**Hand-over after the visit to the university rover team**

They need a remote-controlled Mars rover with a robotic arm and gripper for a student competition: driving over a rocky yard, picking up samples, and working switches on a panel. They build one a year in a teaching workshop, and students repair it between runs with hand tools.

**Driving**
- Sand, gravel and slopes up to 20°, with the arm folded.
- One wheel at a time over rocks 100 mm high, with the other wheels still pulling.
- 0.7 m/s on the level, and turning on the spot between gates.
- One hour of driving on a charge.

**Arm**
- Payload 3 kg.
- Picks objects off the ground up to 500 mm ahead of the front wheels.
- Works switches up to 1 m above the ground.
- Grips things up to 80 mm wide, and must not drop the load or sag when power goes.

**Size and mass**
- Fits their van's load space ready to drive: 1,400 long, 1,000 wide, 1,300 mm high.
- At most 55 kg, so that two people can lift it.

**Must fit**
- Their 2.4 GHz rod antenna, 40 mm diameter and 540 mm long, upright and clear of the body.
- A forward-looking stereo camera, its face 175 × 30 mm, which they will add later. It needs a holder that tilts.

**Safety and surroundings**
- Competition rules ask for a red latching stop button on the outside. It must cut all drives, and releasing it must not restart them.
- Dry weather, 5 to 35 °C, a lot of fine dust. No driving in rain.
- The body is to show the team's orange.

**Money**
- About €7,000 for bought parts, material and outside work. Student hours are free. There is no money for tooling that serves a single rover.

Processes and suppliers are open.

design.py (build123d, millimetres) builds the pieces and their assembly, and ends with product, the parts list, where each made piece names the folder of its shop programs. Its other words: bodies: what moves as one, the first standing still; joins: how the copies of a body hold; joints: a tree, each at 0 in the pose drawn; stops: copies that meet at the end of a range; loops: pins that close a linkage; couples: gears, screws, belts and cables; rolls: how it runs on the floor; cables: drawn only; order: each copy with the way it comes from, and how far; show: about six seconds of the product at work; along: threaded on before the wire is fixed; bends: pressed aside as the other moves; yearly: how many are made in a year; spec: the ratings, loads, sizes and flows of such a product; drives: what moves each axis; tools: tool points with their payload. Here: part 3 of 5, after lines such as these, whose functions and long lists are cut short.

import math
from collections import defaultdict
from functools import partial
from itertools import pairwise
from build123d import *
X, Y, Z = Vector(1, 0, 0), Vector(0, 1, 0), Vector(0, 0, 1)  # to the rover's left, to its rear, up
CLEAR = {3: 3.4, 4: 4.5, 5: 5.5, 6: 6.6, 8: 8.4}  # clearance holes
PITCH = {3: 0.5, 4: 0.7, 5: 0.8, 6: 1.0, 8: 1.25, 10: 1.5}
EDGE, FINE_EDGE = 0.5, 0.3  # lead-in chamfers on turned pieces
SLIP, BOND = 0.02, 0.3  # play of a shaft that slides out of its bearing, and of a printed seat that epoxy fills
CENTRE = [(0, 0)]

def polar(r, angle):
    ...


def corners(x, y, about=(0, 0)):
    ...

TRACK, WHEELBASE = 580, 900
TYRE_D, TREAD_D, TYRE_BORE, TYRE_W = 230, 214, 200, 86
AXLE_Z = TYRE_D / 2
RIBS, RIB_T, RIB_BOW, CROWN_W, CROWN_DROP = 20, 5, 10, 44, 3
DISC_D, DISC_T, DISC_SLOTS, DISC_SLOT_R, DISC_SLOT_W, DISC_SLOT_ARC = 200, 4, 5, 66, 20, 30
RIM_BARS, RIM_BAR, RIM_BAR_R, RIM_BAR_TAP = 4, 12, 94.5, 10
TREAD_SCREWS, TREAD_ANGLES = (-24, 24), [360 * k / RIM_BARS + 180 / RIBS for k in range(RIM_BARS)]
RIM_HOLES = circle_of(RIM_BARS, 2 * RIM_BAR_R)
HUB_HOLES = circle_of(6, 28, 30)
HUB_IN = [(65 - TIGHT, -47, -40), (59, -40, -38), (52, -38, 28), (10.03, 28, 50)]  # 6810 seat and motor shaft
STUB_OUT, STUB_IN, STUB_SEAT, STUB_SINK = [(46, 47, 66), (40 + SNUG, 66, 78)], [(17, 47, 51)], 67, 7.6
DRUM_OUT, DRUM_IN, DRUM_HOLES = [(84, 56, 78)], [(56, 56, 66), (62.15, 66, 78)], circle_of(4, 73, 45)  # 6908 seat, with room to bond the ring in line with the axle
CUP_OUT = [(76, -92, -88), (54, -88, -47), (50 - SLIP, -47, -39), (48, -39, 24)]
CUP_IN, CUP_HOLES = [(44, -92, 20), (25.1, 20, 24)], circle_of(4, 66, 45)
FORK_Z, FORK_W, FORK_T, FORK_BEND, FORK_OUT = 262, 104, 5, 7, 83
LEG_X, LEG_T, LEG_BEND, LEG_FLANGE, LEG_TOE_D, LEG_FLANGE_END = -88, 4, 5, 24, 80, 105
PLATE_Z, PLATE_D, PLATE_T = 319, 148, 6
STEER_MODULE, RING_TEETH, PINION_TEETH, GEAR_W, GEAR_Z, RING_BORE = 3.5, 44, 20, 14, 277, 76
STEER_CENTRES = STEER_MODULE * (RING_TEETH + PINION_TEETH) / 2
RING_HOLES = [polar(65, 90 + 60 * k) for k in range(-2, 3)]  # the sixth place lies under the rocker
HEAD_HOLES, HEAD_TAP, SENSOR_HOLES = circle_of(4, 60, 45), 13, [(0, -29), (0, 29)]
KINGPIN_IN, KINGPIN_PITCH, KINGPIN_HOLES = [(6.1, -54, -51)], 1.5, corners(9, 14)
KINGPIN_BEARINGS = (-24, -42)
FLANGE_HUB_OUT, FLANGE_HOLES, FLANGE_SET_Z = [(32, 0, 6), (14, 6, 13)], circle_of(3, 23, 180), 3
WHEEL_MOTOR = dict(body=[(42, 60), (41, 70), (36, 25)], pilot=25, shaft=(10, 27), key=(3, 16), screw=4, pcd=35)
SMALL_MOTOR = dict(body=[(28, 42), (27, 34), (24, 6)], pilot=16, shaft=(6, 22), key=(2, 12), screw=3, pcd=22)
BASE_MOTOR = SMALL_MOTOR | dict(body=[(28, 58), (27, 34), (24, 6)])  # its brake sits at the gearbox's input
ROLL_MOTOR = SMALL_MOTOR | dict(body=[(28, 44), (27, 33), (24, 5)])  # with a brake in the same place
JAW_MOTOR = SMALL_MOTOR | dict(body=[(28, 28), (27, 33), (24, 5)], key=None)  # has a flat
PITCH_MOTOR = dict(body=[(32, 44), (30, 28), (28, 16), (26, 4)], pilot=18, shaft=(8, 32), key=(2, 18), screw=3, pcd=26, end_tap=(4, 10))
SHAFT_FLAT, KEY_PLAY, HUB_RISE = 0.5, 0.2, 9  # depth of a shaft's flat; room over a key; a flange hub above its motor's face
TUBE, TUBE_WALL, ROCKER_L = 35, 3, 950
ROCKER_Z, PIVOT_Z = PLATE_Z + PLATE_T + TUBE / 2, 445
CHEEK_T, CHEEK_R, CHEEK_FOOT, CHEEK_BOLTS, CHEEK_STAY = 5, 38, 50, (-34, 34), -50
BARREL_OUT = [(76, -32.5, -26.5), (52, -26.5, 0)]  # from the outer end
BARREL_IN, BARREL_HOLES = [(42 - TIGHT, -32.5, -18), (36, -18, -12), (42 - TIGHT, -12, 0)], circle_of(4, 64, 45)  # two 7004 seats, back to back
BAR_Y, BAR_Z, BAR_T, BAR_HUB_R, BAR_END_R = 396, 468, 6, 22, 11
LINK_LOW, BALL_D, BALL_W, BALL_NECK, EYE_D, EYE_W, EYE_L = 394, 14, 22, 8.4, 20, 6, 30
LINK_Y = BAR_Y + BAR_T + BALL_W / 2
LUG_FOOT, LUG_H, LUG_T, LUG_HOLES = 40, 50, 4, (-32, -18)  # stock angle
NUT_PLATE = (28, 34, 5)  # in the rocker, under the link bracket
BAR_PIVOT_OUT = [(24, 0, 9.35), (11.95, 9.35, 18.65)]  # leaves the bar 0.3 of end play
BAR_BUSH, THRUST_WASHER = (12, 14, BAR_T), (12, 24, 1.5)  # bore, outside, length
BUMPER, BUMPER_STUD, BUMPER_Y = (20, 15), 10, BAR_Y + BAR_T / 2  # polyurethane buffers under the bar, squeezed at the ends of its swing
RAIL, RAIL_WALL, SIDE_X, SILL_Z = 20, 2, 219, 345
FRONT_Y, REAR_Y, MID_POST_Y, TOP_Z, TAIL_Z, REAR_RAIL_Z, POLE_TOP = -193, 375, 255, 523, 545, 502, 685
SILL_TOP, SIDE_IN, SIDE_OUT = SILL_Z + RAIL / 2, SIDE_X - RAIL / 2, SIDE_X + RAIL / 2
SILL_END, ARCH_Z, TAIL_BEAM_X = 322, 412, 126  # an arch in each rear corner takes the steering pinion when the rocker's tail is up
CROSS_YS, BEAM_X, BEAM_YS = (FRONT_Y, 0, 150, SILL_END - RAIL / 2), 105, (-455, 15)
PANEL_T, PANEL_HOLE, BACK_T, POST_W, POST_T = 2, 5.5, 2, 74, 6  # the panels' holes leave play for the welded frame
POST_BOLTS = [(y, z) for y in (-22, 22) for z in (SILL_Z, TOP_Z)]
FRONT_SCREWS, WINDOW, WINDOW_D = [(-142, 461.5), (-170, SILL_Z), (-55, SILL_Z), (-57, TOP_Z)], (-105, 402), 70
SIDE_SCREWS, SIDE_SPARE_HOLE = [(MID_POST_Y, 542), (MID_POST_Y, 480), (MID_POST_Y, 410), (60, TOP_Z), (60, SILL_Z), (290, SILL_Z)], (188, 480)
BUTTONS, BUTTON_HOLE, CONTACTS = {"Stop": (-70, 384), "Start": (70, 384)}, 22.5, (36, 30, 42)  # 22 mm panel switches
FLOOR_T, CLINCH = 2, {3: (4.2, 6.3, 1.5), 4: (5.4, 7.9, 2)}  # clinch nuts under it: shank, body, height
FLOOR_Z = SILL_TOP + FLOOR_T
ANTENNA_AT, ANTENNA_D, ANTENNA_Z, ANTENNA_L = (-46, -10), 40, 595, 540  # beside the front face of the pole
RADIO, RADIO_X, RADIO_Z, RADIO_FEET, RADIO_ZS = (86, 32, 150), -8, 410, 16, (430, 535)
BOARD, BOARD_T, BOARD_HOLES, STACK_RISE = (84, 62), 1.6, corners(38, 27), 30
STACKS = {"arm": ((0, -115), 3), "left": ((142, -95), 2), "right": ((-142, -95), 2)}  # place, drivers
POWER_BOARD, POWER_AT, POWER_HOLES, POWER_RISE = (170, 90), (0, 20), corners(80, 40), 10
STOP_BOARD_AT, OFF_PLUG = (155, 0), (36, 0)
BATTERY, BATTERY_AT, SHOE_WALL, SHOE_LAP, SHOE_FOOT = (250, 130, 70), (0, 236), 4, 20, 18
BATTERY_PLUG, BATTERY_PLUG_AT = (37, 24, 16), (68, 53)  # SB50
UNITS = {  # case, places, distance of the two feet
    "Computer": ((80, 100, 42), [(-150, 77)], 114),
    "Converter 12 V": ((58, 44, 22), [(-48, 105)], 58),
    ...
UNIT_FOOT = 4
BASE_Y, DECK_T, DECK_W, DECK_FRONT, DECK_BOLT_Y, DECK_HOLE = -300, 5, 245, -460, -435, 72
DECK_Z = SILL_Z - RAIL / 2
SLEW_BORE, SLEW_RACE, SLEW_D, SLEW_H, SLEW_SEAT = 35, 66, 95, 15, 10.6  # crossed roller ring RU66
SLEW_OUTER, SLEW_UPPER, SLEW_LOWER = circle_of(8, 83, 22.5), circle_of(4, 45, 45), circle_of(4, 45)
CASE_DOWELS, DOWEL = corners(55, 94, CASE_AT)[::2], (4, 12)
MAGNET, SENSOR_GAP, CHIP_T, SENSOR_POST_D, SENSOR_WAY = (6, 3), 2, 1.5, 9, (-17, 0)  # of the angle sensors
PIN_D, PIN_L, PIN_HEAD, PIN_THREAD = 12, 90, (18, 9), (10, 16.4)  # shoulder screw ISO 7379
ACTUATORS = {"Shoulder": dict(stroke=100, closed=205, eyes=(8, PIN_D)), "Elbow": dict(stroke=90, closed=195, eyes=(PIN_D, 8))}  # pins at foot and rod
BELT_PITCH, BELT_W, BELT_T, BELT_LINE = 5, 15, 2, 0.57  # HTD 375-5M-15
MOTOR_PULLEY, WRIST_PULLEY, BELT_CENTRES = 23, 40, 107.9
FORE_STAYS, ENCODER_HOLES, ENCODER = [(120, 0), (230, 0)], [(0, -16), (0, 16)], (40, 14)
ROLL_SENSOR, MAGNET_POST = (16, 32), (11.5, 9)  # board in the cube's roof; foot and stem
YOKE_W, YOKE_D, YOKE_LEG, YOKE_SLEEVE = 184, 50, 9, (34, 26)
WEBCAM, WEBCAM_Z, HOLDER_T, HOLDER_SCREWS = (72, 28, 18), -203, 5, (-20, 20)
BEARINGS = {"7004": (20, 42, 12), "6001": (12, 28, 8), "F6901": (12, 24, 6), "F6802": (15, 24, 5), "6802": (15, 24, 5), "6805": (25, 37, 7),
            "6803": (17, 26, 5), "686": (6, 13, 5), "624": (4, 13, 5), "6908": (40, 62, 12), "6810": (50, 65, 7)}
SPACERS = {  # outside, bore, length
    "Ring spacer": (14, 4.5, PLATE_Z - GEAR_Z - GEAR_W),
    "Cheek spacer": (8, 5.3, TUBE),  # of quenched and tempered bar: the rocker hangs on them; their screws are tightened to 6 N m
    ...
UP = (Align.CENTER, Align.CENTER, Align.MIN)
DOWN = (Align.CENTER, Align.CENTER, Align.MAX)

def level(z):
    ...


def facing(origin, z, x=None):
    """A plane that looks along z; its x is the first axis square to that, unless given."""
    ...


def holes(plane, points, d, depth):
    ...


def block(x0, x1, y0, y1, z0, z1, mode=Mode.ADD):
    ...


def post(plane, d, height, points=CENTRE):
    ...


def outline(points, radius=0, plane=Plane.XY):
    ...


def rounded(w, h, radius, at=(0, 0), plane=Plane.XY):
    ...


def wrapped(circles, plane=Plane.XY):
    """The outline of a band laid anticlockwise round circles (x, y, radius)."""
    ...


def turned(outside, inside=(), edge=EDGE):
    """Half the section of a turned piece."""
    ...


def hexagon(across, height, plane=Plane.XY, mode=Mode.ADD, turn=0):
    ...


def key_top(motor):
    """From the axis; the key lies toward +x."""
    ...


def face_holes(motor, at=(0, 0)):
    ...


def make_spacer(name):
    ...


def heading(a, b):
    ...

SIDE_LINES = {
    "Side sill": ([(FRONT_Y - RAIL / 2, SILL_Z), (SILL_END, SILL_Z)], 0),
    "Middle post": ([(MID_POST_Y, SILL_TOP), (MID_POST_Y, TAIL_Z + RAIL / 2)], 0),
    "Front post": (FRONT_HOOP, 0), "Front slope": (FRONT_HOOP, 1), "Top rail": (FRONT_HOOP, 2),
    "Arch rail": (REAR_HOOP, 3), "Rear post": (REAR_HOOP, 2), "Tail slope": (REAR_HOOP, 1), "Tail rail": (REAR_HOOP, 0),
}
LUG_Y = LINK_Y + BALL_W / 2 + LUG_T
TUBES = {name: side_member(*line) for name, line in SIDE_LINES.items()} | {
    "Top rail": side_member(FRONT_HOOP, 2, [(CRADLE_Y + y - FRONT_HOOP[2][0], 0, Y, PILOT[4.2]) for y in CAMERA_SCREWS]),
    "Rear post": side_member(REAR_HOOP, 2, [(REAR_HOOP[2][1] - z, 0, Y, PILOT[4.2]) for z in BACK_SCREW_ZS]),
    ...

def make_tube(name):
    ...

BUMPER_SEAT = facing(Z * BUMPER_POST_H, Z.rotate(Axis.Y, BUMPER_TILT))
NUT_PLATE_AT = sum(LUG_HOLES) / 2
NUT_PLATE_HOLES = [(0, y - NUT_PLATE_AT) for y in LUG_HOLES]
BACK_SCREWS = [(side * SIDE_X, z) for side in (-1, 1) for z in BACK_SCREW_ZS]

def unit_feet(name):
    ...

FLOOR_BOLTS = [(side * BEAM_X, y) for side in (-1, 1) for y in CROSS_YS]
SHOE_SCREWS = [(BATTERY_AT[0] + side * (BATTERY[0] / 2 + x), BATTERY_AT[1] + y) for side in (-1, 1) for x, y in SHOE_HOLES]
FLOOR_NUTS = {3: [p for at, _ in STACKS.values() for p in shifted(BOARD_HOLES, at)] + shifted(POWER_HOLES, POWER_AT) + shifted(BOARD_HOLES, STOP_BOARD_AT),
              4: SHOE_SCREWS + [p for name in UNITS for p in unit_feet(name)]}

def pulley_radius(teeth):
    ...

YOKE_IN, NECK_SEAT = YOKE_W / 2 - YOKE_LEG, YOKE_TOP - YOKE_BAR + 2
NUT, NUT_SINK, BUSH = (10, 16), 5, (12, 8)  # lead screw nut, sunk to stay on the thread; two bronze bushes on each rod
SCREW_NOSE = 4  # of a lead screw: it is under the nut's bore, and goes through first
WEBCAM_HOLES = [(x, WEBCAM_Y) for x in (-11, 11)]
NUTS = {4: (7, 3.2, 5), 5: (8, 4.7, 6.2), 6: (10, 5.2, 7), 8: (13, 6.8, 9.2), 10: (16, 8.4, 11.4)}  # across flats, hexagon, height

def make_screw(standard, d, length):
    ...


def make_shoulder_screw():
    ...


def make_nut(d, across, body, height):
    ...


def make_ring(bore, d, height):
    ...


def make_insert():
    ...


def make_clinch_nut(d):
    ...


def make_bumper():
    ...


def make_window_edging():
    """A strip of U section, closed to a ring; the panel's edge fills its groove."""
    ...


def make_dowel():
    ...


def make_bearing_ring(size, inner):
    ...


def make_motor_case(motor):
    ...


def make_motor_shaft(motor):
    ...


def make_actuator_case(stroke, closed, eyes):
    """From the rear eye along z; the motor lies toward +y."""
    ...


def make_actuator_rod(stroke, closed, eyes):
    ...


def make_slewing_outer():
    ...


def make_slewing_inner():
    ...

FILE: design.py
def make_rod_end():
    """The eye's axis is z; the shank points along x."""
    with BuildPart() as part:
        Cylinder(EYE_D / 2, EYE_W)
        block(0, 15, -4, 4, -EYE_W / 2, EYE_W / 2)
        post(facing((14, 0, 0), X), 10, EYE_L - 14)
        Sphere(BALL_D / 2 + 0.03, mode=Mode.SUBTRACT)
        holes(facing((EYE_L, 0, 0), X), CENTRE, 6, 13)
    return part.part


def make_rod_end_ball():
    with BuildPart() as part:
        Sphere(BALL_D / 2)
        Cylinder(BALL_NECK / 2, BALL_W)
        Hole(3.03)
    return part.part


def make_belt():
    """Its back only: the teeth lie in the pulleys' grooves"""
    band = lambda more: wrapped([(0, 0, pulley_radius(MOTOR_PULLEY) + more), (BELT_CENTRES, 0, pulley_radius(WRIST_PULLEY) + more)])
    with BuildPart() as part:
        extrude(band(BELT_T), BELT_W, dir=Z)
        extrude(band(0.02), BELT_W, dir=Z, mode=Mode.SUBTRACT)
    return part.part


UPPER_SCREW_ENDS, LOWER_SCREW_ENDS, CLIP_T = (-69, -57, 124), (-YOKE_W / 2 + 2, -YOKE_IN, 118), 0.7  # nose, its shoulder, tail


def make_lead_screw(ends, flat):
    """Threaded from the nose's shoulder to the end of its nut's travel; the tail stays plain, and is grooved for an E-clip inside its bearing."""
    nose, shoulder, tail = ends
    with BuildPart() as part:
        revolve(turned([(SCREW_NOSE - SLIP, nose, shoulder), (6 - SLIP, shoulder, tail)], edge=FINE_EDGE), Axis.Z)
        revolve(outline([(2.5, YOKE_IN - CLIP_T - 0.05), (3, YOKE_IN - CLIP_T - 0.05), (3, YOKE_IN), (2.5, YOKE_IN)], plane=Plane.XZ), Axis.Z, mode=Mode.SUBTRACT)
        if flat:
            block(SCREW_NOSE / 2 - SHAFT_FLAT, SCREW_NOSE, -SCREW_NOSE, SCREW_NOSE, nose, shoulder - 2, mode=Mode.SUBTRACT)
    return part.part


def make_e_clip():
    with BuildPart() as part:
        Cylinder(5.5, CLIP_T, align=UP)
        Hole(2.5)
        block(0, 6, -2.05, 2.05, 0, CLIP_T, mode=Mode.SUBTRACT)
    return part.part


def make_angle_sensor():
    with BuildPart() as part:
        extrude(rounded(20, 68, 2), BOARD_T)
        block(-2.5, 2.5, -2, 2, BOARD_T, BOARD_T + CHIP_T)
        block(-6, 6, 14, 20, -6, 0)  # keyed socket
        holes(level(BOARD_T), SENSOR_HOLES, 3.2, BOARD_T)
    return part.part


def make_roll_sensor():
    with BuildPart() as part:
        extrude(rounded(*ROLL_SENSOR, 2), BOARD_T)
        block(-2.5, 2.5, -2, 2, -CHIP_T, 0)
        block(-4, 4, 10, 15, -6, 0)  # keyed socket
    return part.part


def make_wrist_encoder():
    d, height = ENCODER
    with BuildPart() as part:
        Cylinder(d / 2, height, align=UP)
        fillet(part.edges().sort_by(Axis.Z)[-1], 3)
        holes(level(5), CENTRE, 20, 5)
        holes(level(height), ENCODER_HOLES, 3.2, height)
        holes(level(height), ENCODER_HOLES, 6, height - 5)
    return part.part


def make_motor_driver():
    with BuildPart() as part:
        extrude(rounded(*BOARD, 3), BOARD_T)
        holes(level(BOARD_T), BOARD_HOLES, 3.2, BOARD_T)
        block(-30, 30, -31, -21, BOARD_T, 14)  # terminals: motor, supply, motor
        block(-10, 10, 24, 30, BOARD_T, 9)  # signal socket
        post(level(BOARD_T), 10, 13, [(-7, -11), (7, -11)])
        with Locations(level(BOARD_T)), GridLocations(72, 1, 2, 1):
            Box(10, 5, 10, align=UP)  # trimmers of the current limits, set from the side
        with Locations(level(BOARD_T)), GridLocations(16, 12, 4, 2), Locations((0, 8)):
            Box(7, 9, 2.4, align=UP)
    return part.part


def make_standoff(height):
    with BuildPart() as part:
        hexagon(5.5, height)
        post(level(-6), 3, 6)
        holes(level(height), CENTRE, 3, 7)
    return part.part


def make_unit(name):
    """A boxed unit with two feet."""
    (w, length, height), _, span = UNITS[name]
    with BuildPart() as part:
        extrude(rounded(w, length, 4), height)
        extrude(rounded(16, span + 12, 4), UNIT_FOOT)
        holes(level(UNIT_FOOT), [(0, -span / 2), (0, span / 2)], CLEAR[4], UNIT_FOOT)
        if name in ("Contactor", "Main fuse"):
            post(level(height), 8, 8, [(0, -12), (0, 12)])  # terminals
        else:
            with Locations(level(height)), GridLocations(7, 1, int(w / 7) - 1, 1):
                Box(3, length - 12, 5, align=DOWN, mode=Mode.SUBTRACT)  # cooling ribs
    return part.part


def make_battery():
    with BuildPart() as part:
        Box(*BATTERY, align=UP)
        fillet(part.edges(), 4)
        with Locations((BATTERY_PLUG_AT[0], -(BATTERY[1] + BATTERY_PLUG[1]) / 2, BATTERY_PLUG_AT[1])):
            Box(*BATTERY_PLUG)
    return part.part


def make_plug(w, h, length):
    """A mated pair, along z."""
    with BuildPart() as part:
        with BuildSketch() as section:
            Rectangle(w, h)
            chamfer(section.vertices().group_by(Axis.X)[-1], h / 3)  # keyed
        extrude(amount=length / 2, both=True)
        with GridLocations(1, h, 1, 2):
            Box(w / 2, 1, length / 2, mode=Mode.SUBTRACT)  # grips
    return part.part


HARNESS_D, ARM_HARNESS_D, PLUG_L, TIE_W, TIE_T = 11, 13, 33, 4.8, 1.2


def make_tie(box, harness, tail=None):
    """A cable tie round a section (half width, half height), and round the harness that lies on top of it (x, y, diameter)."""
    around = lambda more: wrapped([(x, y, more) for x, y in corners(*box)[1:] + corners(*box)[:1]] + [(*harness[:2], harness[2] / 2 + 0.5 + more)])
    head = (harness[0], harness[1] + harness[2] / 2 + 0.5 + TIE_T / 2)
    with BuildPart() as part:
        extrude(around(TIE_T), TIE_W / 2, both=True)
        with Locations(facing((*head, 0), Y)):
            Box(6, TIE_W + 2, 5, align=UP)
        if tail:
            with Locations(facing((head[0], head[1] + 2.5, 0), Vector(tail).normalized(), Y.cross(Vector(tail)).normalized())):
                Box(TIE_W - 1, TIE_T + 0.4, Vector(tail).length, align=UP)
        extrude(around(0.02), TIE_W, both=True, mode=Mode.SUBTRACT)
    return part.part


def make_stop_button():
    """The panel's outer face is z = 0."""
    with BuildPart() as part:
        revolve(outline([(0, -30), (11, -30), (11, 0), (14.5, 0), (14.5, 9), (9, 9), (9, 16), (20, 16), (20, 23), (14, 28), (0, 30)], plane=Plane.XZ), Axis.Z)
    return part.part


def make_start_button():
    with BuildPart() as part:
        revolve(outline([(0, -30), (11, -30), (11, 0), (14.5, 0), (14.5, 12), (11.5, 12), (11.5, 10), (0, 10)], plane=Plane.XZ), Axis.Z)
    return part.part


def make_contacts():
    with BuildPart() as part:
        extrude(rounded(*CONTACTS[:2], 3, plane=level(-BACK_T)), -CONTACTS[2])
        holes(level(-BACK_T), CENTRE, 22, 29)
    return part.part


def make_radio():
    """The origin lies on the front face of the pole."""
    w, depth, height = RADIO
    with BuildPart() as part:
        extrude(rounded(w, depth, 10, (RADIO_X, -RADIO_FEET - depth / 2)), height)
        fillet(part.edges().group_by(Axis.Z)[-1], 5)
        feet, points = facing((0, 0, 0), Y, Z), [(z - RADIO_Z, 0) for z in RADIO_ZS]
        post(feet.offset(-RADIO_FEET), 14, RADIO_FEET, points)
        holes(feet, points, 4, 12)
    return part.part


def make_antenna():
    with BuildPart() as part:
        Cylinder(ANTENNA_D / 2, ANTENNA_L, align=UP)
        fillet(part.edges().sort_by(Axis.Z)[-1], 4)
        post(level(-12), 16, 12)  # N socket
    return part.part


def make_webcam():
    w, depth, height = WEBCAM
    with BuildPart() as part:
        extrude(rounded(w, depth, depth / 2 - 1), -height)
        fillet(part.edges().group_by(Axis.Z)[0], 4)
        holes(facing((0, 0, -height), -Z), CENTRE, 10, 2)  # lens
        holes(level(0), [(x, 0) for x, _ in WEBCAM_HOLES], 3, 7)
    return part.part


# ---------------------------------------------------------------- list of pieces
PIECES, MAKERS = {}, {}
AL, AL_HARD, AL_SHEET, AL_TUBE = "aluminium 6061-T6", "aluminium 7075-T6", "aluminium 5052-H32", "aluminium 6063-T6"
STAINLESS = "stainless steel 303"
BLACK, CHARCOAL, BRIGHT = "black paint", "#3c3835 paint", "aluminium"
ORANGE, RED, BLUE, YELLOW = "#f0961e paint", "#d8323c plastic", "#1c3cb4 plastic", "#e6e63c plastic"
WHITE, GREY, DARK = "#f2efe6 plastic", "#9c9aa0 plastic", "black plastic"


def made(name, material, finish, maker=None, folder=None, threads=()):
    folder = folder or name.lower().replace(" ", "_")
    PIECES[name] = {"folder": folder, "material": material, "finish": finish} | ({"threads": list(threads)} if threads else {})
    MAKERS[name] = maker or globals()["make_" + folder]


def bought(name, what, maker, **more):
    PIECES[name], MAKERS[name] = {"bought": what, **more}, maker
    return name


def female(d, points, z0, z1):
    return [{"male": False, "d": d, "pitch": PITCH[d], "from": [x, y, z0], "to": [x, y, z1]} for x, y in points]


made("Tyre", "TPU", "#f0961e rubber")
for name in ("Outer disc", "Inner disc", "Steering plate", "Rocker cheek", "Differential bar", "Turntable", "Upper arm plate", "Forearm motor plate",
             "Forearm encoder plate", "Axle stub", "Bearing drum", "Motor cup", "Pivot post", "Motor slide"):
    made(name, AL, BLACK)
for name in ("Rim bar", "Steering housing", "Pivot barrel", "Deck", "Table shim", "Coupling"):
    made(name, AL, BRIGHT)
for name in ("Kingpin", "Pinion hub", "Pulley hub", "Pulley stub", "Hex hub", "Bar pivot"):
    made(name, AL_HARD, BRIGHT)
for name, material, finish in (
        ("Fork top", AL_SHEET, CHARCOAL), ("Fork leg", AL_SHEET, CHARCOAL), ("Actuator bracket", "structural steel S355", BLACK), ("Floor", AL_SHEET, BRIGHT), ("Link bracket", AL_TUBE, BLACK),
        ("Wheel hub", AL_HARD, BLACK), ("Rim", AL_SHEET, BRIGHT), ("Magnet post", "PETG", DARK), ("Wrist shaft", STAINLESS, "stainless steel"), ("Roll shaft", STAINLESS, "stainless steel"),
        ("Guide rod", "hardened shaft steel", "steel"), ("Front panel", AL_SHEET, ORANGE), ("Side panel", AL_SHEET, ORANGE), ("Back panel", AL_SHEET, ORANGE),
        ("Ring gear", "PETG", "#dcdce0 plastic"), ("Steering pinion", "PETG", GREY), ("Battery shoe", "PETG", DARK), ("Camera fork", "PETG", WHITE),
        ("Camera cradle", "PETG", "#b41e28 plastic"), ("Antenna clamp", "PETG", "#c8c4c4 plastic"), ("Gear case", "PETG", DARK), ("Base gear", "PETG", DARK),
        ("Base pinion", "PA12", WHITE), ("Pillow block", "PETG", BLUE), ("Shoulder sleeve", "PETG", BLUE), ("Elbow sleeve", "PETG", WHITE),
        ("Motor pulley", "PA12", WHITE), ("Wrist pulley", "PA12", WHITE), ("Input bevel", "PA12", WHITE), ("Output bevel", "PA12", WHITE), ("Jaw gear", "PA12", WHITE),
        ("Wrist body", "PA12", GREY), ("Gripper frame", "PA12", GREY), ("Roll bracket", "PETG", BLUE), ("Bracket strap", "PETG", YELLOW),
        ("Left jaw", "PETG", DARK), ("Right jaw", "PETG", DARK), ("Fingertip", "PETG", RED), ("Finger pad", "rubber NR", "#e0c496 rubber"), ("Webcam holder", "PETG", DARK),
        ("Power board", "FR4", "green plastic"), ("Node board", "FR4", "green plastic"), ("Stop board", "FR4", "green plastic")):
    made(name, material, finish)
made("Nut plate", "mild steel S235", "zinc steel", threads=female(5, NUT_PLATE_HOLES, NUT_PLATE[2], 0))
made("Red pinion", "PETG", RED, folder="steering_pinion")
made("White pinion", "PETG", WHITE, folder="steering_pinion")
for name in TUBES:
    made(name, AL if TUBES[name]["size"] == RAIL else AL_TUBE, BLACK, partial(make_tube, name))  # the welded ones are of the stronger alloy
PAINTED = {"Ring spacer": "#6e6058 paint"} | dict.fromkeys(("Upper arm stay", "Forearm stay", "Long eye spacer", "Short eye spacer"), BLACK)
STEEL_SPACERS = {"Kingpin spacer": (STAINLESS, "stainless steel"), "Cheek spacer": ("alloy steel 42CrMo4", BLACK)}
for name in SPACERS:
    made(name, *STEEL_SPACERS.get(name, (AL, PAINTED.get(name, BRIGHT))), partial(make_spacer, name))
made("Bumper post", AL, BRIGHT)

MOTORS = {
    "Wheel motor": (WHEEL_MOTOR, "planetary gear motor 42 mm, 24 V 100 W, 49:1, 70 rpm, 9 N m, with spring brake 0.2 N m and Hall encoder", 900, "black paint"),
    "Steering motor": (SMALL_MOTOR, "planetary gear motor 28 mm, 24 V 20 W, 264:1, 24 rpm, 4.5 N m, with Hall encoder", 230, "steel"),
    "Base motor": (BASE_MOTOR, "planetary gear motor 28 mm, 24 V 20 W, 264:1, 24 rpm, 4.5 N m, with spring brake 0.05 N m and Hall encoder", 280, "steel"),
    "Pitch motor": (PITCH_MOTOR, "planetary gear motor 32 mm, 24 V 15 W, 720:1, 9 rpm, 8 N m, with spring brake 0.05 N m and Hall encoder", 320, "black paint"),
    "Roll motor": (ROLL_MOTOR, "planetary gear motor 28 mm, 24 V 12 W, 369:1, 16 rpm, 4.2 N m, with spring brake 0.05 N m and Hall encoder", 230, "steel"),
    "Jaw motor": (JAW_MOTOR, "planetary gear motor 28 mm, 24 V 20 W, 14:1, 450 rpm, 0.3 N m, with Hall encoder", 160, "steel"),
}
for name, (motor, what, grams, finish) in MOTORS.items():
    bought(name, what, partial(make_motor_case, motor), finish=finish, material="steel", grams=grams, threads=female(motor["screw"], face_holes(motor), 0, -8))
    bought(name + " shaft", what, partial(make_motor_shaft, motor), finish="steel", material="steel", grams=round(motor["shaft"][0] ** 2 / 4))
PIECES["Pitch motor shaft"]["threads"] = female(PITCH_MOTOR["end_tap"][0], CENTRE, PITCH_MOTOR["shaft"][1], PITCH_MOTOR["shaft"][1] - PITCH_MOTOR["end_tap"][1])
SPECIAL = {"6908": ("", 110), "6810": ("", 52), "7004": ("angular contact ", 61), "F6901": ("flanged ", 12), "F6802": ("flanged ", 8)}  # kind, grams
for size, (bore, d, width) in BEARINGS.items():
    kind, own = SPECIAL.get(size, ("", None))
    for ring, share in (("inner", 0.4), ("outer", 0.6)):
        more = dict(finish="steel", material="steel", grams=round(own * share)) if own else {}
        bought(f"Bearing {size} {ring}", f"{kind}ball bearing {size}-2RS {bore}x{d}x{width}" if own else f"BEARING {size}", partial(make_bearing_ring, size, ring == "inner"), **more)
for name, size in ACTUATORS.items():
    what = f"linear actuator 24 V 50 W, 1500 N (2000 N at stall), stroke {size['stroke']}, 10 mm/s, self-locking, with end switches and potentiometer"
    bought(f"{name} actuator", what, partial(make_actuator_case, **size), finish="#dcd8cc paint", material="aluminium", grams=780)
    bought(f"{name} actuator rod", what, partial(make_actuator_rod, **size), finish="aluminium", material="aluminium", grams=120)
SLEWING, ROD_END = "crossed roller bearing RU66 35x95x15, sealed", "rod end M6, female, high misalignment"
METAL = dict(finish="steel", material="steel")
bought("Pivot pin", f"hexagon socket shoulder screw ISO 7379 {PIN_D}x{PIN_L}, M{PIN_THREAD[0]}, class 12.9", make_shoulder_screw, finish="blackened steel", material="steel", grams=105,
       threads=[{"male": True, "d": PIN_THREAD[0], "pitch": PITCH[PIN_THREAD[0]], "from": [0, 0, -PIN_L - 2.5], "to": [0, 0, -PIN_L - PIN_THREAD[1]]}])
bought("Slewing outer ring", SLEWING, make_slewing_outer, grams=370, **METAL)
bought("Slewing inner ring", SLEWING, make_slewing_inner, grams=250, threads=female(4, SLEW_UPPER, SLEW_H, 0) + female(4, SLEW_LOWER, 0, SLEW_H), **METAL)
bought("Rod end", ROD_END, make_rod_end, grams=20, threads=[{"male": False, "d": 6, "pitch": 1, "from": [EYE_L, 0, 0], "to": [EYE_L - 13, 0, 0]}], **METAL)
bought("Rod end ball", ROD_END, make_rod_end_ball, grams=9, **METAL)
bought("Belt", "toothed belt HTD 375-5M-15, polyurethane with steel cords", make_belt, finish="#d8d8d8 rubber", material="rubber", grams=22)
for name, ends in (("Upper", UPPER_SCREW_ENDS), ("Lower", LOWER_SCREW_ENDS)):
    what = f"lead screw T6x1, {ends[2] - ends[0]:g} long, cut on ground 6 mm bar, one end turned to {SCREW_NOSE} and the other left plain, with brass nut"
    bought(f"{name} lead screw", what, partial(make_lead_screw, ends, name == "Upper"), finish="stainless steel", material="stainless steel", grams=40)
    bought(f"{name} lead nut", what, partial(make_ring, 6.06, *NUT), finish="brass", material="brass", grams=7)
bought("Jaw bush", "sintered bronze bush ISO 2795 8x12x8, oiled", partial(make_ring, 8.04, *BUSH), finish="brass", material="bronze", grams=3.5)
bought("Bar bush", "polymer plain bush 12x14x6", partial(make_ring, *BAR_BUSH), finish=GREY, material="PA6-GF30", grams=0.4)
bought("Thrust washer", "polymer thrust washer 12x24x1.5", partial(make_ring, *THRUST_WASHER), finish=GREY, material="PA6-GF30", grams=0.8)
bought("Bumper", "polyurethane buffer 20x15, 90 Shore A, with an M6x10 stud", make_bumper, finish="black rubber", material="rubber", grams=10,
       threads=[{"male": True, "d": 6, "pitch": PITCH[6], "from": [0, 0, 0], "to": [0, 0, -BUMPER_STUD]}])
bought("Dowel", f"ISO2338 {DOWEL[0]}x{DOWEL[1]}", make_dowel)
bought("Window edging", f"rubber edging, U section for {PANEL_T} mm sheet, 220 long", make_window_edging, finish="black rubber", material="rubber", grams=5)
bought("Elbow stud", "double-ended stud M8x100, class 10.9, plain shank", partial(make_screw, "ROD", 8, 100), grams=38, **METAL,
       threads=[{"male": True, "d": 8, "pitch": PITCH[8], "from": [0, 0, z0], "to": [0, 0, z1]} for z0, z1 in ((-24, 0), (-76, -100))])
for d in CLINCH:
    bought(f"Clinch nut M{d}", f"CLINCH M{d}", partial(make_clinch_nut, d))
bought("E-clip", "DIN6799 5", make_e_clip)
bought("Insert M3", "INSERT M3x6", make_insert)
bought("Magnet", "MAGNET 6x3", partial(make_ring, 0, *MAGNET))  # magnetised across its diameter, and set in shafts that aren't magnetic
bought("Kingpin nut", "ISO4035 M16x1.5", partial(make_nut, 16, 24, 8, 8))
bought("Jam nut", "ISO4035 M6", partial(make_nut, 6, 10, 3, 3))
WASHERS = {5: (5.3, 10, 1), 6: (6.4, 12, 1.6), 10: (10.5, 20, 2), 12: (13, 24, 2.5)}
for d, size in WASHERS.items():
    bought(f"Washer M{d}", f"ISO7089 M{d}", partial(make_ring, *size))
SMALL_WASHER, WIDE_WASHER = (13, 20, 2), (4.3, 12, 1.6)
bought("Small washer M12", "washer ISO 7092 M12", partial(make_ring, *SMALL_WASHER), grams=2.9, finish="blackened steel", material="steel")
bought("Wide washer M4", "heavy washer DIN 7349 M4", partial(make_ring, *WIDE_WASHER), grams=1.2, finish="blackened steel", material="steel")
bought("Wide washer M8", "washer ISO 7093 M8", partial(make_ring, 8.4, 24, 2), grams=6, **METAL)
bought("Wide washer M5", "washer ISO 7093 M5", partial(make_ring, 5.3, 15, 1.2), grams=1.4, **METAL)
for name, height in (("Short standoff", POWER_RISE), ("Long standoff", STACK_RISE)):
    bought(name, f"hexagon standoff M3x{height}, male and female", partial(make_standoff, height), finish="brass", material="brass", grams=height / 6,
           threads=female(3, CENTRE, height, height - 7) + [{"male": True, "d": 3, "pitch": 0.5, "from": [0, 0, 0], "to": [0, 0, -6]}])
STOP, START = "emergency stop button 22 mm, latching, normally closed, 24 V 6 A", "push button 22 mm, normally open, 24 V 6 A"
for name, what, maker, finish, grams in (
        ("Angle sensor", "magnetic angle sensor board AS5600, 3.3 V", make_angle_sensor, "green plastic", 5),
        ("Roll sensor", "magnetic angle sensor board AS5600, 16 x 32, 3.3 V", make_roll_sensor, "green plastic", 3),
        ("Wrist encoder", "absolute magnetic encoder in housing, 3.3 V", make_wrist_encoder, WHITE, 18),
        ("Motor driver", "two-channel H-bridge motor driver, 24 V, 10 A and 30 A peak, with shunts and a current limit on each channel, set by trimmer from 0.5 to 30 A", make_motor_driver, "#a02028 plastic", 55),
        ("Battery", "lithium-ion battery 24 V 20 Ah with protection board, thermistor and SB50 plug", make_battery, "#1e2846 plastic", 3800),
        ("Stop button", STOP, make_stop_button, RED, 40), ("Stop contacts", STOP, make_contacts, DARK, 30),
        ("Start button", START, make_start_button, "#28a046 plastic", 20), ("Start contacts", START, make_contacts, DARK, 30),
        ("Computer", "single-board computer 5 V 15 W in ribbed case", partial(make_unit, "Computer"), DARK, 320),
        ("Converter 12 V", "DC converter 24 V to 12 V 5 A", partial(make_unit, "Converter 12 V"), BRIGHT, 110),
        ("Converter 5 V", "DC converter 24 V to 5 V 10 A", partial(make_unit, "Converter 5 V"), BRIGHT, 110),
        ("Contactor", "DC contactor 80 A, coil 24 V with diode", partial(make_unit, "Contactor"), DARK, 190),
        ("Main fuse", "bolt-down fuse 50 A in holder, with a tap fused 3 A", partial(make_unit, "Main fuse"), DARK, 50),
        ("Radio", "radio 2.4 GHz, 12 V 6 W, Ethernet", make_radio, WHITE, 420),
        ("Antenna", "rod antenna 2.4 GHz, 40 x 540", make_antenna, WHITE, 380),
        ("Harness plug", "keyed plug and socket, 18 ways at 4.2 mm, 13 A", partial(make_plug, 39, HARNESS_D + 1, PLUG_L), "#f0c83c plastic", 24),
        ("Arm power plug", "keyed plug and socket, 10 ways at 4.2 mm, 13 A", partial(make_plug, 22, HARNESS_D + 1, PLUG_L), "#f0c83c plastic", 14),
        ("Arm signal plug", "keyed plug and socket, 26 ways at 2.5 mm, 3 A", partial(make_plug, 36, 9, PLUG_L), "#f0c83c plastic", 12),
        ("Motor plug", "plug and socket XT60", partial(make_plug, 16, 8, 24), "#f0c83c plastic", 7),
        ("Webcam", "USB camera 5 V 1 W", make_webcam, "#2a2a2c plastic", 60)):
    bought(name, what, maker, finish=finish, grams=grams)
for name in BUTTONS:
    for half, male in (("button", True), ("contacts", False)):
        PIECES[f"{name} {half}"]["threads"] = [{"male": male, "d": 22, "pitch": 1, "from": [0, 0, -BACK_T], "to": [0, 0, -30]}]
PIECES["Webcam"]["threads"] = female(3, [(x, 0) for x, _ in WEBCAM_HOLES], 0, -7)
PIECES["Radio"]["threads"] = [{"male": False, "d": 4, "pitch": 0.7, "from": [0, 0, z - RADIO_Z], "to": [0, -12, z - RADIO_Z]} for z in RADIO_ZS]
SCREW_KINDS = {"ISO4762": "Screw", "ISO7380": "Button screw", "ISO10642": "Countersunk screw", "ISO4026": "Set screw", "TAPPING": "Tapping screw", "ROD": "Threaded rod"}


def screw(d, length, standard="ISO4762"):
    """Cap screws are of class 12.9. Those without a lock nut, the set screws and the kingpin nuts go in with medium thread locker."""
    size = f"{d:g}x{length:g}" if standard == "TAPPING" else f"M{d}x{length}"
    return bought(f"{SCREW_KINDS[standard]} {size}", f"{standard} {size}", partial(make_screw, standard, d, length))


def tapping(d, length):
    return screw(d, length, "TAPPING")


def lock_nut(d):
    return bought(f"Lock nut M{d}", f"ISO10511 M{d}", partial(make_nut, d, *NUTS[d]))


# ---------------------------------------------------------------- where the copies sit, and in which order they go together
PLACES, BODIES = defaultdict(list), defaultdict(list, body=[])
JOINS, JOINTS, COUPLES, LOOPS, DRIVES, STOPS, WHEELS, ORDER = [], [], [], [], [], [], [], []
ROCKERS, FORKS, BUMPERS, ACTUATOR_SITES, ORIGIN = {}, {}, {}, {}, (0, 0, 0)

class Site:
    """A local frame on one body of the rover."""

    def __init__(self, frame=Location(), body="body"):
        self.frame, self.body = frame, body

    def on(self, body):
        return Site(self.frame, body)

    def at(self, origin=ORIGIN, z=Z, x=None):
        return Site(self.frame * facing(origin, z, x).location, self.body)

    def turned(self, angle):
        return self.at(x=Vector(polar(1, angle)))

    def point(self, p=ORIGIN):
        return [round(v, 4) for v in (self.frame * Pos(p)).position]

    def way(self, v):
        return [round(b - a, 6) for a, b in zip(self.frame.position, (self.frame * Pos(v)).position)]

    def via(self, *points):
        """Points on a cable's way."""
        return [(self.body, Vector(self.point(p))) for p in points]

    def fit(self, piece, origin=ORIGIN, z=Z, x=None):
        PLACES[piece].append(self.at(origin, z, x).frame)
        BODIES[self.body].append(name := f"{piece}-{len(PLACES[piece])}")
        return name

    def put(self, copies, way, travel):
        return {"put": [copies] if isinstance(copies, str) else list(copies), "from": self.way(way), "travel": travel}

    def route(self, copies, *moves):
        """A step of several straight moves, from its place outward."""
        return {"put": [copies] if isinstance(copies, str) else list(copies), "path": [self.way(move) for move in moves]}

    def add(self, piece, origin, way, travel, z=Z, x=None):
        """The step that brings one new copy."""
        return self.put(self.fit(piece, origin, z, x), way, travel)

    def row(self, piece, points, height, way=Z, travel=60):
        """The step that brings like fasteners along their own axis."""
        return self.put([self.fit(piece, (x, y, height), way) for x, y in points], way, travel)

    def bolts(self, d, length, points, head, nut):
        way = Z if head > nut else -Z
        return [self.row(screw(d, length), points, head, way, length + 10), self.row(lock_nut(d), points, nut, -way, 25)]

    def bearing(self, size, height, inner, outer):
        return [self.on(inner).fit(f"Bearing {size} inner", (0, 0, height)), self.on(outer).fit(f"Bearing {size} outer", (0, 0, height))]

    def group(self, name, steps, way, travel):
        return [{"group": name, "steps": steps}, self.put("@" + name, way, travel)]

    def joint(self, name, on, moves, span=None, kind="hinge", axis=Z, **more):
        JOINTS.append({"name": name, "type": kind, "on": on, "moves": moves, "at": self.point(), "axis": self.way(axis), **({"range": span} if span else {}), **more})


def first(*copies):
    return {"put": list(copies)}


def seated(rings, shaft, housing, inner="press", outer="press"):
    """A bearing's rings are pressed on metal and bonded to printed plastic; None is a sliding fit."""
    JOINS.extend([ring, piece, kind] for ring, piece, kind in zip(rings, (shaft, housing), (inner, outer)) if kind)


def crush_sleeves(site, name):
    """The steps that push a tube's sleeves in; site is the tube's own."""
    rows = [(way, [site.fit(piece, at, -way) for piece, at, face in TUBES[name]["sleeves"] if face == way]) for way in (Z, -Z, Y)]
    return [site.put(row, way, 40) for way, row in rows if row]


def drive(joint, motor, rated, peak, speed, **more):
    DRIVES.append({"joint": joint, "by": motor, "rated": rated, "peak": peak, "speed": speed, **more})


WORLD = Site()
SIDES = {"left": 1, "right": -1}


def side_site(side, x):
    """On a side of the rover: x and y are the rover's y and z, z is the rover's x."""
    return WORLD.at((side * x, 0, 0), X)


def build_body():
    weld = lambda a, b: JOINS.append([a, b, "weld"])  # TIG
    sides, sleeves = {}, []

    def member(site, name):
        sleeves.extend(crush_sleeves(site, name))
        return site.fit(name)
    for side in (-1, 1):
        sides[side] = {name: member(side_site(side, SIDE_X).at((*line[k], 0)).turned(heading(line[k], line[k + 1])), name) for name, (line, k) in SIDE_LINES.items()}
        for chain in (("Side sill", "Front post", "Front slope", "Top rail", "Middle post", "Side sill"), ("Middle post", "Arch rail", "Rear post", "Tail slope", "Tail rail", "Middle post")):
            for a, b in pairwise(chain):
                weld(sides[side][a], sides[side][b])
    crosses = [member(WORLD.at((-SIDE_IN, y, SILL_Z)), "Cross member") for y in CROSS_YS]
    pole = member(WORLD.at((0, REAR_Y, SILL_TOP), Y, Z), "Mast pole")
    rails = {side: WORLD.fit("Rear rail", (side * RAIL / 2, REAR_Y, REAR_RAIL_Z), x=X * side) for side in sides}
    tails = [member(WORLD.at((side * TAIL_BEAM_X, SILL_END, SILL_Z), x=Y), "Tail beam") for side in sides]
    step = member(WORLD.at((RAIL / 2 - TAIL_BEAM_X, REAR_Y, SILL_Z)), "Tail member")
    for a, b in [(pole, step)] + [(tail, other) for tail in tails for other in (crosses[-1], step)]:
        weld(a, b)
    ORDER.extend([first(sides[-1]["Side sill"]), WORLD.put(crosses, X, 40), WORLD.put(sides[1]["Side sill"], X, 40),
                  WORLD.put(tails, Y, 40), WORLD.put(step, Z, 40), WORLD.put(pole, Z, 40)])
    for side, members in sides.items():
        for cross in crosses:
            weld(members["Side sill"], cross)
        weld(rails[side], pole)
        weld(rails[side], members["Rear post"])
        ORDER.extend([WORLD.put(members[name], X * side, 40) for name in list(members)[1:]] + [WORLD.put(rails[side], Y, 40)])

    floor = WORLD.fit("Floor", (0, 0, SILL_TOP))
    clinched = [WORLD.row(f"Clinch nut M{d}", points, SILL_TOP, -Z, 10) for d, points in FLOOR_NUTS.items()]
    JOINS.extend([nut, floor, "press"] for step in clinched for nut in step["put"])
    deck_under, beam_under = DECK_Z - DECK_T, DECK_Z - DECK_T - TUBE
    ORDER.extend([*sleeves, {"group": "floor", "steps": [first(floor), *clinched]}, WORLD.route("@floor", Z * 8, -Y * 620), WORLD.add("Deck", (0, BASE_Y, deck_under), -Z, 40)])
    for side in (-1, 1):
        beam = WORLD.at((side * BEAM_X, BEAM_YS[0], deck_under - TUBE / 2), x=Y)
        ORDER.extend([beam.add("Arm beam", ORIGIN, -Z, 40), *crush_sleeves(beam, "Arm beam")])
    ORDER.extend([*WORLD.bolts(6, 70, [p for p in FLOOR_BOLTS if p[1] in CROSS_YS[:2]], FLOOR_Z, beam_under),
                  *WORLD.bolts(6, 50, [(side * BEAM_X, DECK_BOLT_Y) for side in (-1, 1)], DECK_Z, beam_under),
                  *WORLD.bolts(6, 30, [p for p in FLOOR_BOLTS if p[1] in CROSS_YS[2:]], DECK_Z, FLOOR_Z)])
    for side in (1, -1):
        wall, out = side_site(side, SIDE_OUT), Z * side
        ORDER.append(wall.add("Pivot post", (0, PIVOT_Z, min(side, 0) * POST_T), out, 30))
        ORDER.append(wall.row(screw(5, 35), POST_BOLTS, side * POST_T, out, 50))
        for z, way in ((SILL_Z, -Y), (TOP_Z, Y)):
            ORDER.append(wall.route([wall.fit(lock_nut(5), (*p, -side * RAIL), -out) for p in POST_BOLTS if p[1] == z], -out * 20, way * 100))
        for panel, points in (("Front panel", FRONT_SCREWS), ("Side panel", SIDE_SCREWS)):
            ORDER.extend([wall.add(panel, (0, 0, min(side, 0) * PANEL_T), out, 30), wall.row(tapping(4.2, 13), points, side * PANEL_T, out, 25)])
        edging = wall.fit("Window edging", (*WINDOW, side * PANEL_T / 2))
        JOINS.append([edging, f"Front panel-{len(PLACES['Front panel'])}", "glue"])
        ORDER.append({"put": [edging], "in_place": "wound"})  # pressed on to the panel's edge, all round the hole
    back = WORLD.at((0, REAR_Y + RAIL / 2, 0), -Y)
    ORDER.extend([back.add("Back panel", (0, 0, -BACK_T), -Z, 30), back.row(tapping(4.2, 9.5), BACK_SCREWS, -BACK_T, -Z, 25)])
    for name, at in BUTTONS.items():
        hole = back.at((*at, -BACK_T), -Z)
        ORDER.extend([hole.add(f"{name} button", ORIGIN, Z, 50), hole.route(hole.fit(f"{name} contacts"), -Z * 40, -Y * 250)])
    for side in (1, -1):
        foot = WORLD.at((side * TAIL_BEAM_X, BUMPER_Y, SILL_TOP), x=X * side)
        seat = foot.at(BUMPER_SEAT.origin, BUMPER_SEAT.z_dir)
        BUMPERS[side] = seat.fit("Bumper")
        ORDER.extend([foot.add("Bumper post", ORIGIN, Z, 20), foot.row(screw(6, 30), CENTRE, -RAIL, -Z, 40), seat.put(BUMPERS[side], Z, 20)])


def kingpin(site, housing, turns_with, name):
    """A kingpin with its two bearings and nut in a housing; site lies on the kingpin's flange."""
    pin = site.on(turns_with).fit("Kingpin")
    upper, lower = (site.bearing("7004", z, turns_with, site.body) for z in KINGPIN_BEARINGS)
    for rings in (upper, lower):
        seated(rings, pin, housing, inner=None)  # the pin slides out, so that the spacer can be tried and ground again
    inside, low = site.on(turns_with), KINGPIN_BEARINGS[1]
    steps = [first(housing), site.put(upper, Z, 40), inside.row("Kingpin spacer", CENTRE, KINGPIN_BEARINGS[0], -Z, 50), site.put(lower, -Z, 40), site.put(pin, Z, 75),
             inside.row("Kingpin washer", CENTRE, low, -Z, 30), inside.row("Kingpin nut", CENTRE, low - SPACERS["Kingpin washer"][2], -Z, 30)]
    return pin, {"group": name, "steps": steps}


BAR_SWING, ROCKER_SWING = 22.2, [-14.4, 15.5]  # until the bar has squeezed a bumper


def build_rocker(label, side):
    body = f"{label} rocker"
    pivot = WORLD.at((side * TRACK / 2, 0, PIVOT_Z), X * side, Y * side)
    rocker, outer = pivot.on(body), TUBE / 2 + CHEEK_T
    flange = pivot.at((0, 0, -outer))
    barrel = flange.at((0, 0, KINGPIN_BEARINGS[0] + BEARINGS["7004"][2]))
    _, head = kingpin(flange, barrel.fit("Pivot barrel"), body, f"{label} pivot")
    ORDER.extend([head, pivot.put("@" + head["group"], -Z, 80),
                  barrel.route(barrel.row(screw(5, 12), BARREL_HOLES, BARREL_OUT[0][1], -Z)["put"], -Z * 45, Y * 200)])
    beam = WORLD.on(body).at((side * TRACK / 2, -ROCKER_L / 2, ROCKER_Z), x=Y)
    ROCKERS[side] = beam.fit("Rocker tube")
    tail = WORLD.on(body).at((side * TRACK / 2, LUG_Y, ROCKER_Z + TUBE / 2))
    steps = [
        first(ROCKERS[side]), tail.add("Nut plate", (0, NUT_PLATE_AT, -TUBE_WALL - NUT_PLATE[2]), Y, 120), *crush_sleeves(beam, "Rocker tube"),
        rocker.add("Rocker cheek", (0, 0, -outer), -Z, 20), rocker.add("Rocker cheek", (0, 0, TUBE / 2), Z, 20),
        *rocker.bolts(6, 55, [(y, ROCKER_Z - PIVOT_Z) for y in CHEEK_BOLTS], outer, -outer),
        rocker.add("Cheek spacer", (0, CHEEK_STAY, -TUBE / 2), X, 70), *rocker.bolts(5, 55, [(0, CHEEK_STAY)], outer, -outer),
        rocker.put([rocker.fit("Cheek spacer", (x, y, -TUBE / 2)) for x, y in KINGPIN_HOLES], Y, 80),
        tail.add("Link bracket", ORIGIN, Z, 20, x=-X), tail.row(screw(5, 12), [(0, y) for y in LUG_HOLES], LUG_T),
    ]
    ORDER.extend([*rocker.group(body, steps, Z, 40), rocker.row(screw(5, 55), KINGPIN_HOLES, outer, Z, 70)])
    pivot.joint(body, "body", body, ROCKER_SWING, axis=Z * side)


def build_differential():
    pivot = WORLD.at((0, REAR_Y + RAIL / 2, BAR_Z), Y)
    rise = BAR_Y - REAR_Y - RAIL / 2
    bar, bush, (_, shoulder, end) = pivot.on("bar").fit("Differential bar", (0, 0, rise)), pivot.on("bar").fit("Bar bush", (0, 0, rise)), BAR_PIVOT_OUT[-1]
    JOINS.append([bush, bar, "press"])
    ORDER.extend([pivot.add("Bar pivot", ORIGIN, Z, 30), pivot.row("Thrust washer", CENTRE, shoulder), *pivot.group("bar", [first(bar), pivot.put(bush, Z, 20)], Z, 200),
                  pivot.row("Thrust washer", CENTRE, end - THRUST_WASHER[2]), pivot.row("Wide washer M8", CENTRE, end), pivot.row("Wide washer M8", CENTRE, -RAIL, -Z, 25),
                  *pivot.bolts(8, 55, CENTRE, end + 2, -RAIL - 2)])
    pivot.joint("bar", "body", "bar", [-BAR_SWING, BAR_SWING])
    STOPS.extend({"joint": "bar", "at": side * BAR_SWING, "between": [bar, bumper]} for side, bumper in BUMPERS.items())
    for label, side in SIDES.items():
        body, length = f"{label} link", BAR_Z - LINK_LOW
        link = WORLD.on(body).at((side * TRACK / 2, LINK_Y, LINK_LOW))
        low, high = link.at(ORIGIN, Y, Z), link.at((0, 0, length), Y, -Z)
        steps = [
            first(link.fit(screw(6, 35, "ROD"), (0, 0, (length + 35) / 2))),
            link.row("Jam nut", CENTRE, length - EYE_L - 3), link.row("Jam nut", CENTRE, EYE_L + 3, -Z),
            link.put([high.fit("Rod end"), high.on("bar").fit("Rod end ball")], Z, 30),
            link.put([low.fit("Rod end"), low.on(f"{label} rocker").fit("Rod end ball")], -Z, 30),
        ]
        ORDER.extend(link.group(body, steps, X * side, 60))
        ORDER.extend(high.on("bar").bolts(6, 40, CENTRE, -BALL_W / 2 - BAR_T, BALL_W / 2) + low.on(f"{label} rocker").bolts(6, 35, CENTRE, -BALL_W / 2, BALL_W / 2 + LUG_T))
        high.joint(body, "bar", body, [-23, 23], "ball")
        LOOPS.append({"between": [body, f"{label} rocker"], "at": low.point(), "axis": low.way(Z), "type": "ball"})


def motor_unit(face, name, spinning, angle=0):
    """The two copies of a gear motor; face lies on its mounting face."""
    return [face.fit(name), face.on(spinning).turned(angle).fit(name + " shaft")]


def gear_motor(face, name, wall, spinning, angle=0):
    """A gear motor behind a wall. Gives its two copies and the steps."""
    unit = motor_unit(face, name, spinning, angle)
    return unit, [face.put(unit, -Z, 110), face.row(screw(3, 12), face_holes(MOTORS[name][0]), wall, Z, 35)]


def hub_wheel(face, wheel, name):
    """A printed pinion screwed to a flange hub. The hub is keyed to the shaft, and a set screw bears on the key."""
    site, thick = face.at((0, 0, HUB_RISE)), FLANGE_HUB_OUT[0][2]
    copy = site.fit(wheel, (0, 0, thick))
    steps = [first(site.fit("Pinion hub")), site.put(copy, Z, 20), site.row(screw(3, 20), FLANGE_HOLES, thick + GEAR_W, Z, 35)]
    return copy, [*site.group(name, steps, Z, 90), site.add(screw(3, 10, "ISO4026"), (key_top(SMALL_MOTOR) + 10, 0, FLANGE_SET_Z), X, 15, X)]


def insert_and_set_screw(site, hub, r, tip, length):
    """A brass insert in a printed hub of radius r, and its set screw; site lies on the axis and looks along the screw."""
    insert = site.fit("Insert M3", (0, 0, r - 0.5))
    JOINS.append([insert, hub, "press"])  # it is knurled and melted in
    return [site.put(insert, Z, 20), site.add(screw(3, length, "ISO4026"), (0, 0, tip + length), Z, 20)]


def build_wheel(fork, label, side):
    body = f"{label} wheel"
    axle = fork.at((0, 0, AXLE_Z), X)
    wheel, half = axle.on(body).turned(180 / RIBS), TYRE_W / 2
    hub, stub, drum, cup = wheel.fit("Wheel hub"), wheel.fit("Axle stub"), axle.fit("Bearing drum"), axle.fit("Motor cup")
    inner, outer = axle.bearing("6810", HUB_IN[0][1], fork.body, body), axle.bearing("6908", DRUM_IN[1][1], body, fork.body)
    seated(inner, cup, hub, inner=None)
    seated(outer, stub, drum, outer="glue")  # it sets with the wheel in the fork
    spokes = [wheel.turned(360 * k / RIM_BARS) for k in range(RIM_BARS)]
    tread, rim_screw = wheel.at(ORIGIN, Z * side, Vector(polar(1, -side * TREAD_ANGLES[0]))), screw(4, 12, "ISO7380")
    tyre = tread.fit("Tyre")
    steps = [
        first(hub), wheel.put(inner, -Z, 20), wheel.add("Outer disc", (0, 0, half), Z, 20), wheel.put(stub, Z, 20), wheel.row(screw(4, 35), HUB_HOLES, STUB_SEAT),
        wheel.put([spoke.fit("Rim bar", (RIM_BAR_R, 0, 0)) for spoke in spokes], -Z, 100), wheel.row(rim_screw, RIM_HOLES, half + DISC_T, Z, 25),
        *wheel.group(f"{label} tyre", [first(tread.fit("Rim")), wheel.put(tyre, -Z, 110)], -Z, 110),
        *[spoke.at((TREAD_D / 2, 0, 0), X, Z).row(screw(4, 20, "ISO7380"), [(z, 0) for z in TREAD_SCREWS], 0, Z, 30) for spoke in spokes],
        wheel.add("Inner disc", (0, 0, -half - DISC_T), -Z, 20), wheel.row(rim_screw, RIM_HOLES, -half - DISC_T, -Z, 25),
        *axle.group(f"{label} drum", [first(drum), axle.put(outer, Z, 20)], Z, 30),
    ]
    face = axle.at((0, 0, CUP_IN[0][2]))
    motor = [face.fit("Wheel motor"), wheel.fit("Wheel motor shaft", (0, 0, CUP_IN[0][2]))]
    cupped = [first(cup), face.put(motor, -Z, 150), axle.row(screw(4, 10, "ISO7380"), face_holes(WHEEL_MOTOR), CUP_IN[1][2], Z, 20)]
    ORDER.extend([*axle.group(body, steps, -Y, 200), axle.row("Wide washer M4", DRUM_HOLES, FORK_OUT), axle.row(screw(4, 20), DRUM_HOLES, FORK_OUT + WIDE_WASHER[2], Z, 30),
                  *axle.group(f"{label} motor", cupped, -Z, 150), axle.row(screw(4, 8), CUP_HOLES, CUP_OUT[0][1], -Z, 20)])
    axle.joint(body, fork.body, body, axis=Z * side)
    drive(body, motor, 9, 18, 420, brake=True)
    WHEELS.append([body, tyre])


def build_corner(label, side, end, pinion):
    rocker_body, body, spinning = f"{label.split()[1]} rocker", f"{label} fork", f"{label} pinion"
    origin = (side * TRACK / 2, end * WHEELBASE / 2, 0)
    rocker, fork = WORLD.on(rocker_body).at(origin, x=X * end), WORLD.on(body).at(origin, x=X * side)
    pin, head = kingpin(fork.at((0, 0, PLATE_Z), x=X * side * end), fork.fit("Steering housing", (0, 0, FORK_Z + FORK_T)), rocker_body, f"{label} head")
    magnet, ring = rocker.fit("Magnet", (0, 0, PLATE_Z + KINGPIN_IN[0][1])), rocker.fit("Ring gear", (0, 0, GEAR_Z))
    head["steps"].append(rocker.put(magnet, -Z, 15))
    top, leg = fork.fit("Fork top", (0, 0, FORK_Z)), fork.fit("Fork leg", (LEG_X, 0, AXLE_Z), X)
    JOINS.extend([[magnet, pin, "glue"], [top, leg, "weld"]])  # TIG
    face, angle = fork.at((-STEER_CENTRES, 0, FORK_Z)), 180 + 180 / PINION_TEETH
    motor, motor_steps = gear_motor(face, "Steering motor", FORK_T, spinning, angle)
    gear, gear_steps = hub_wheel(face.on(spinning).turned(angle), pinion, spinning)
    ORDER.extend([
        rocker.add("Steering plate", (0, 0, PLATE_Z), -Z, 30), head, fork.put("@" + head["group"], -Z, 30),
        rocker.row(screw(5, 50), KINGPIN_HOLES, ROCKER_Z + TUBE / 2),
        rocker.put([rocker.fit("Ring spacer", (x, y, GEAR_Z + GEAR_W)) for x, y in RING_HOLES], -Z, 70), rocker.put(ring, -Z, 40),
        rocker.row(screw(4, 60), RING_HOLES, GEAR_Z, -Z, 70), rocker.row(lock_nut(4), RING_HOLES, PLATE_Z + PLATE_T, Z, 20),
        *fork.group(body, [first(top), fork.put(leg, -Z, 30), *motor_steps, *gear_steps], -Z, 50),
        fork.row(screw(5, 16), HEAD_HOLES, FORK_Z, -Z, 25),
        fork.add("Angle sensor", (0, 0, FORK_Z - BOARD_T), -Z, 20), fork.row(screw(3, 6), SENSOR_HOLES, FORK_Z - BOARD_T, -Z, 15),
    ])
    fork.at((0, 0, PLATE_Z)).joint(f"{label} steering", rocker_body, body, [-90, 90])
    face.joint(spinning, body, spinning)
    COUPLES.append({"follows": spinning, "drive": f"{label} steering", "ratio": RING_TEETH / PINION_TEETH, "between": [gear, ring]})
    drive(f"{label} steering", motor, 9.5, 14, 60)
    build_wheel(fork, label, side)
    FORKS[side, end] = fork, top


def build_electrics():
    floor = WORLD.at((0, 0, FLOOR_Z))
    for at, drivers in STACKS.values():
        stack = floor.at((*at, 0))
        for k, board in enumerate(["Motor driver"] * drivers + ["Node board"]):
            z = k * (STACK_RISE + BOARD_T)
            ORDER.extend([stack.row("Long standoff", BOARD_HOLES, z), stack.add(board, (0, 0, z + STACK_RISE), Z, 60)])
        ORDER.append(stack.row(screw(3, 6), BOARD_HOLES, z + STACK_RISE + BOARD_T))
    for board, at, points in (("Power board", POWER_AT, POWER_HOLES), ("Stop board", STOP_BOARD_AT, BOARD_HOLES)):
        site = floor.at((*at, 0))
        ORDER.extend([site.row("Short standoff", points, 0), site.add(board, (0, 0, POWER_RISE), Z, 250), site.row(screw(3, 6), points, POWER_RISE + BOARD_T)])
    for name, (_, places, _) in UNITS.items():
        ORDER.extend([floor.add(name, (*places[0], 0), Z, 250), floor.row(screw(4, 8), unit_feet(name), UNIT_FOOT)])
    ORDER.append(floor.add("Battery", (*BATTERY_AT, 0), Z, 250))
    for side in (1, -1):
        ORDER.append(floor.add("Battery shoe", (BATTERY_AT[0] + side * BATTERY[0] / 2, BATTERY_AT[1], 0), Z, 250, x=X * side))
    ORDER.append(floor.row(screw(4, 8), SHOE_SCREWS, UNIT_FOOT))
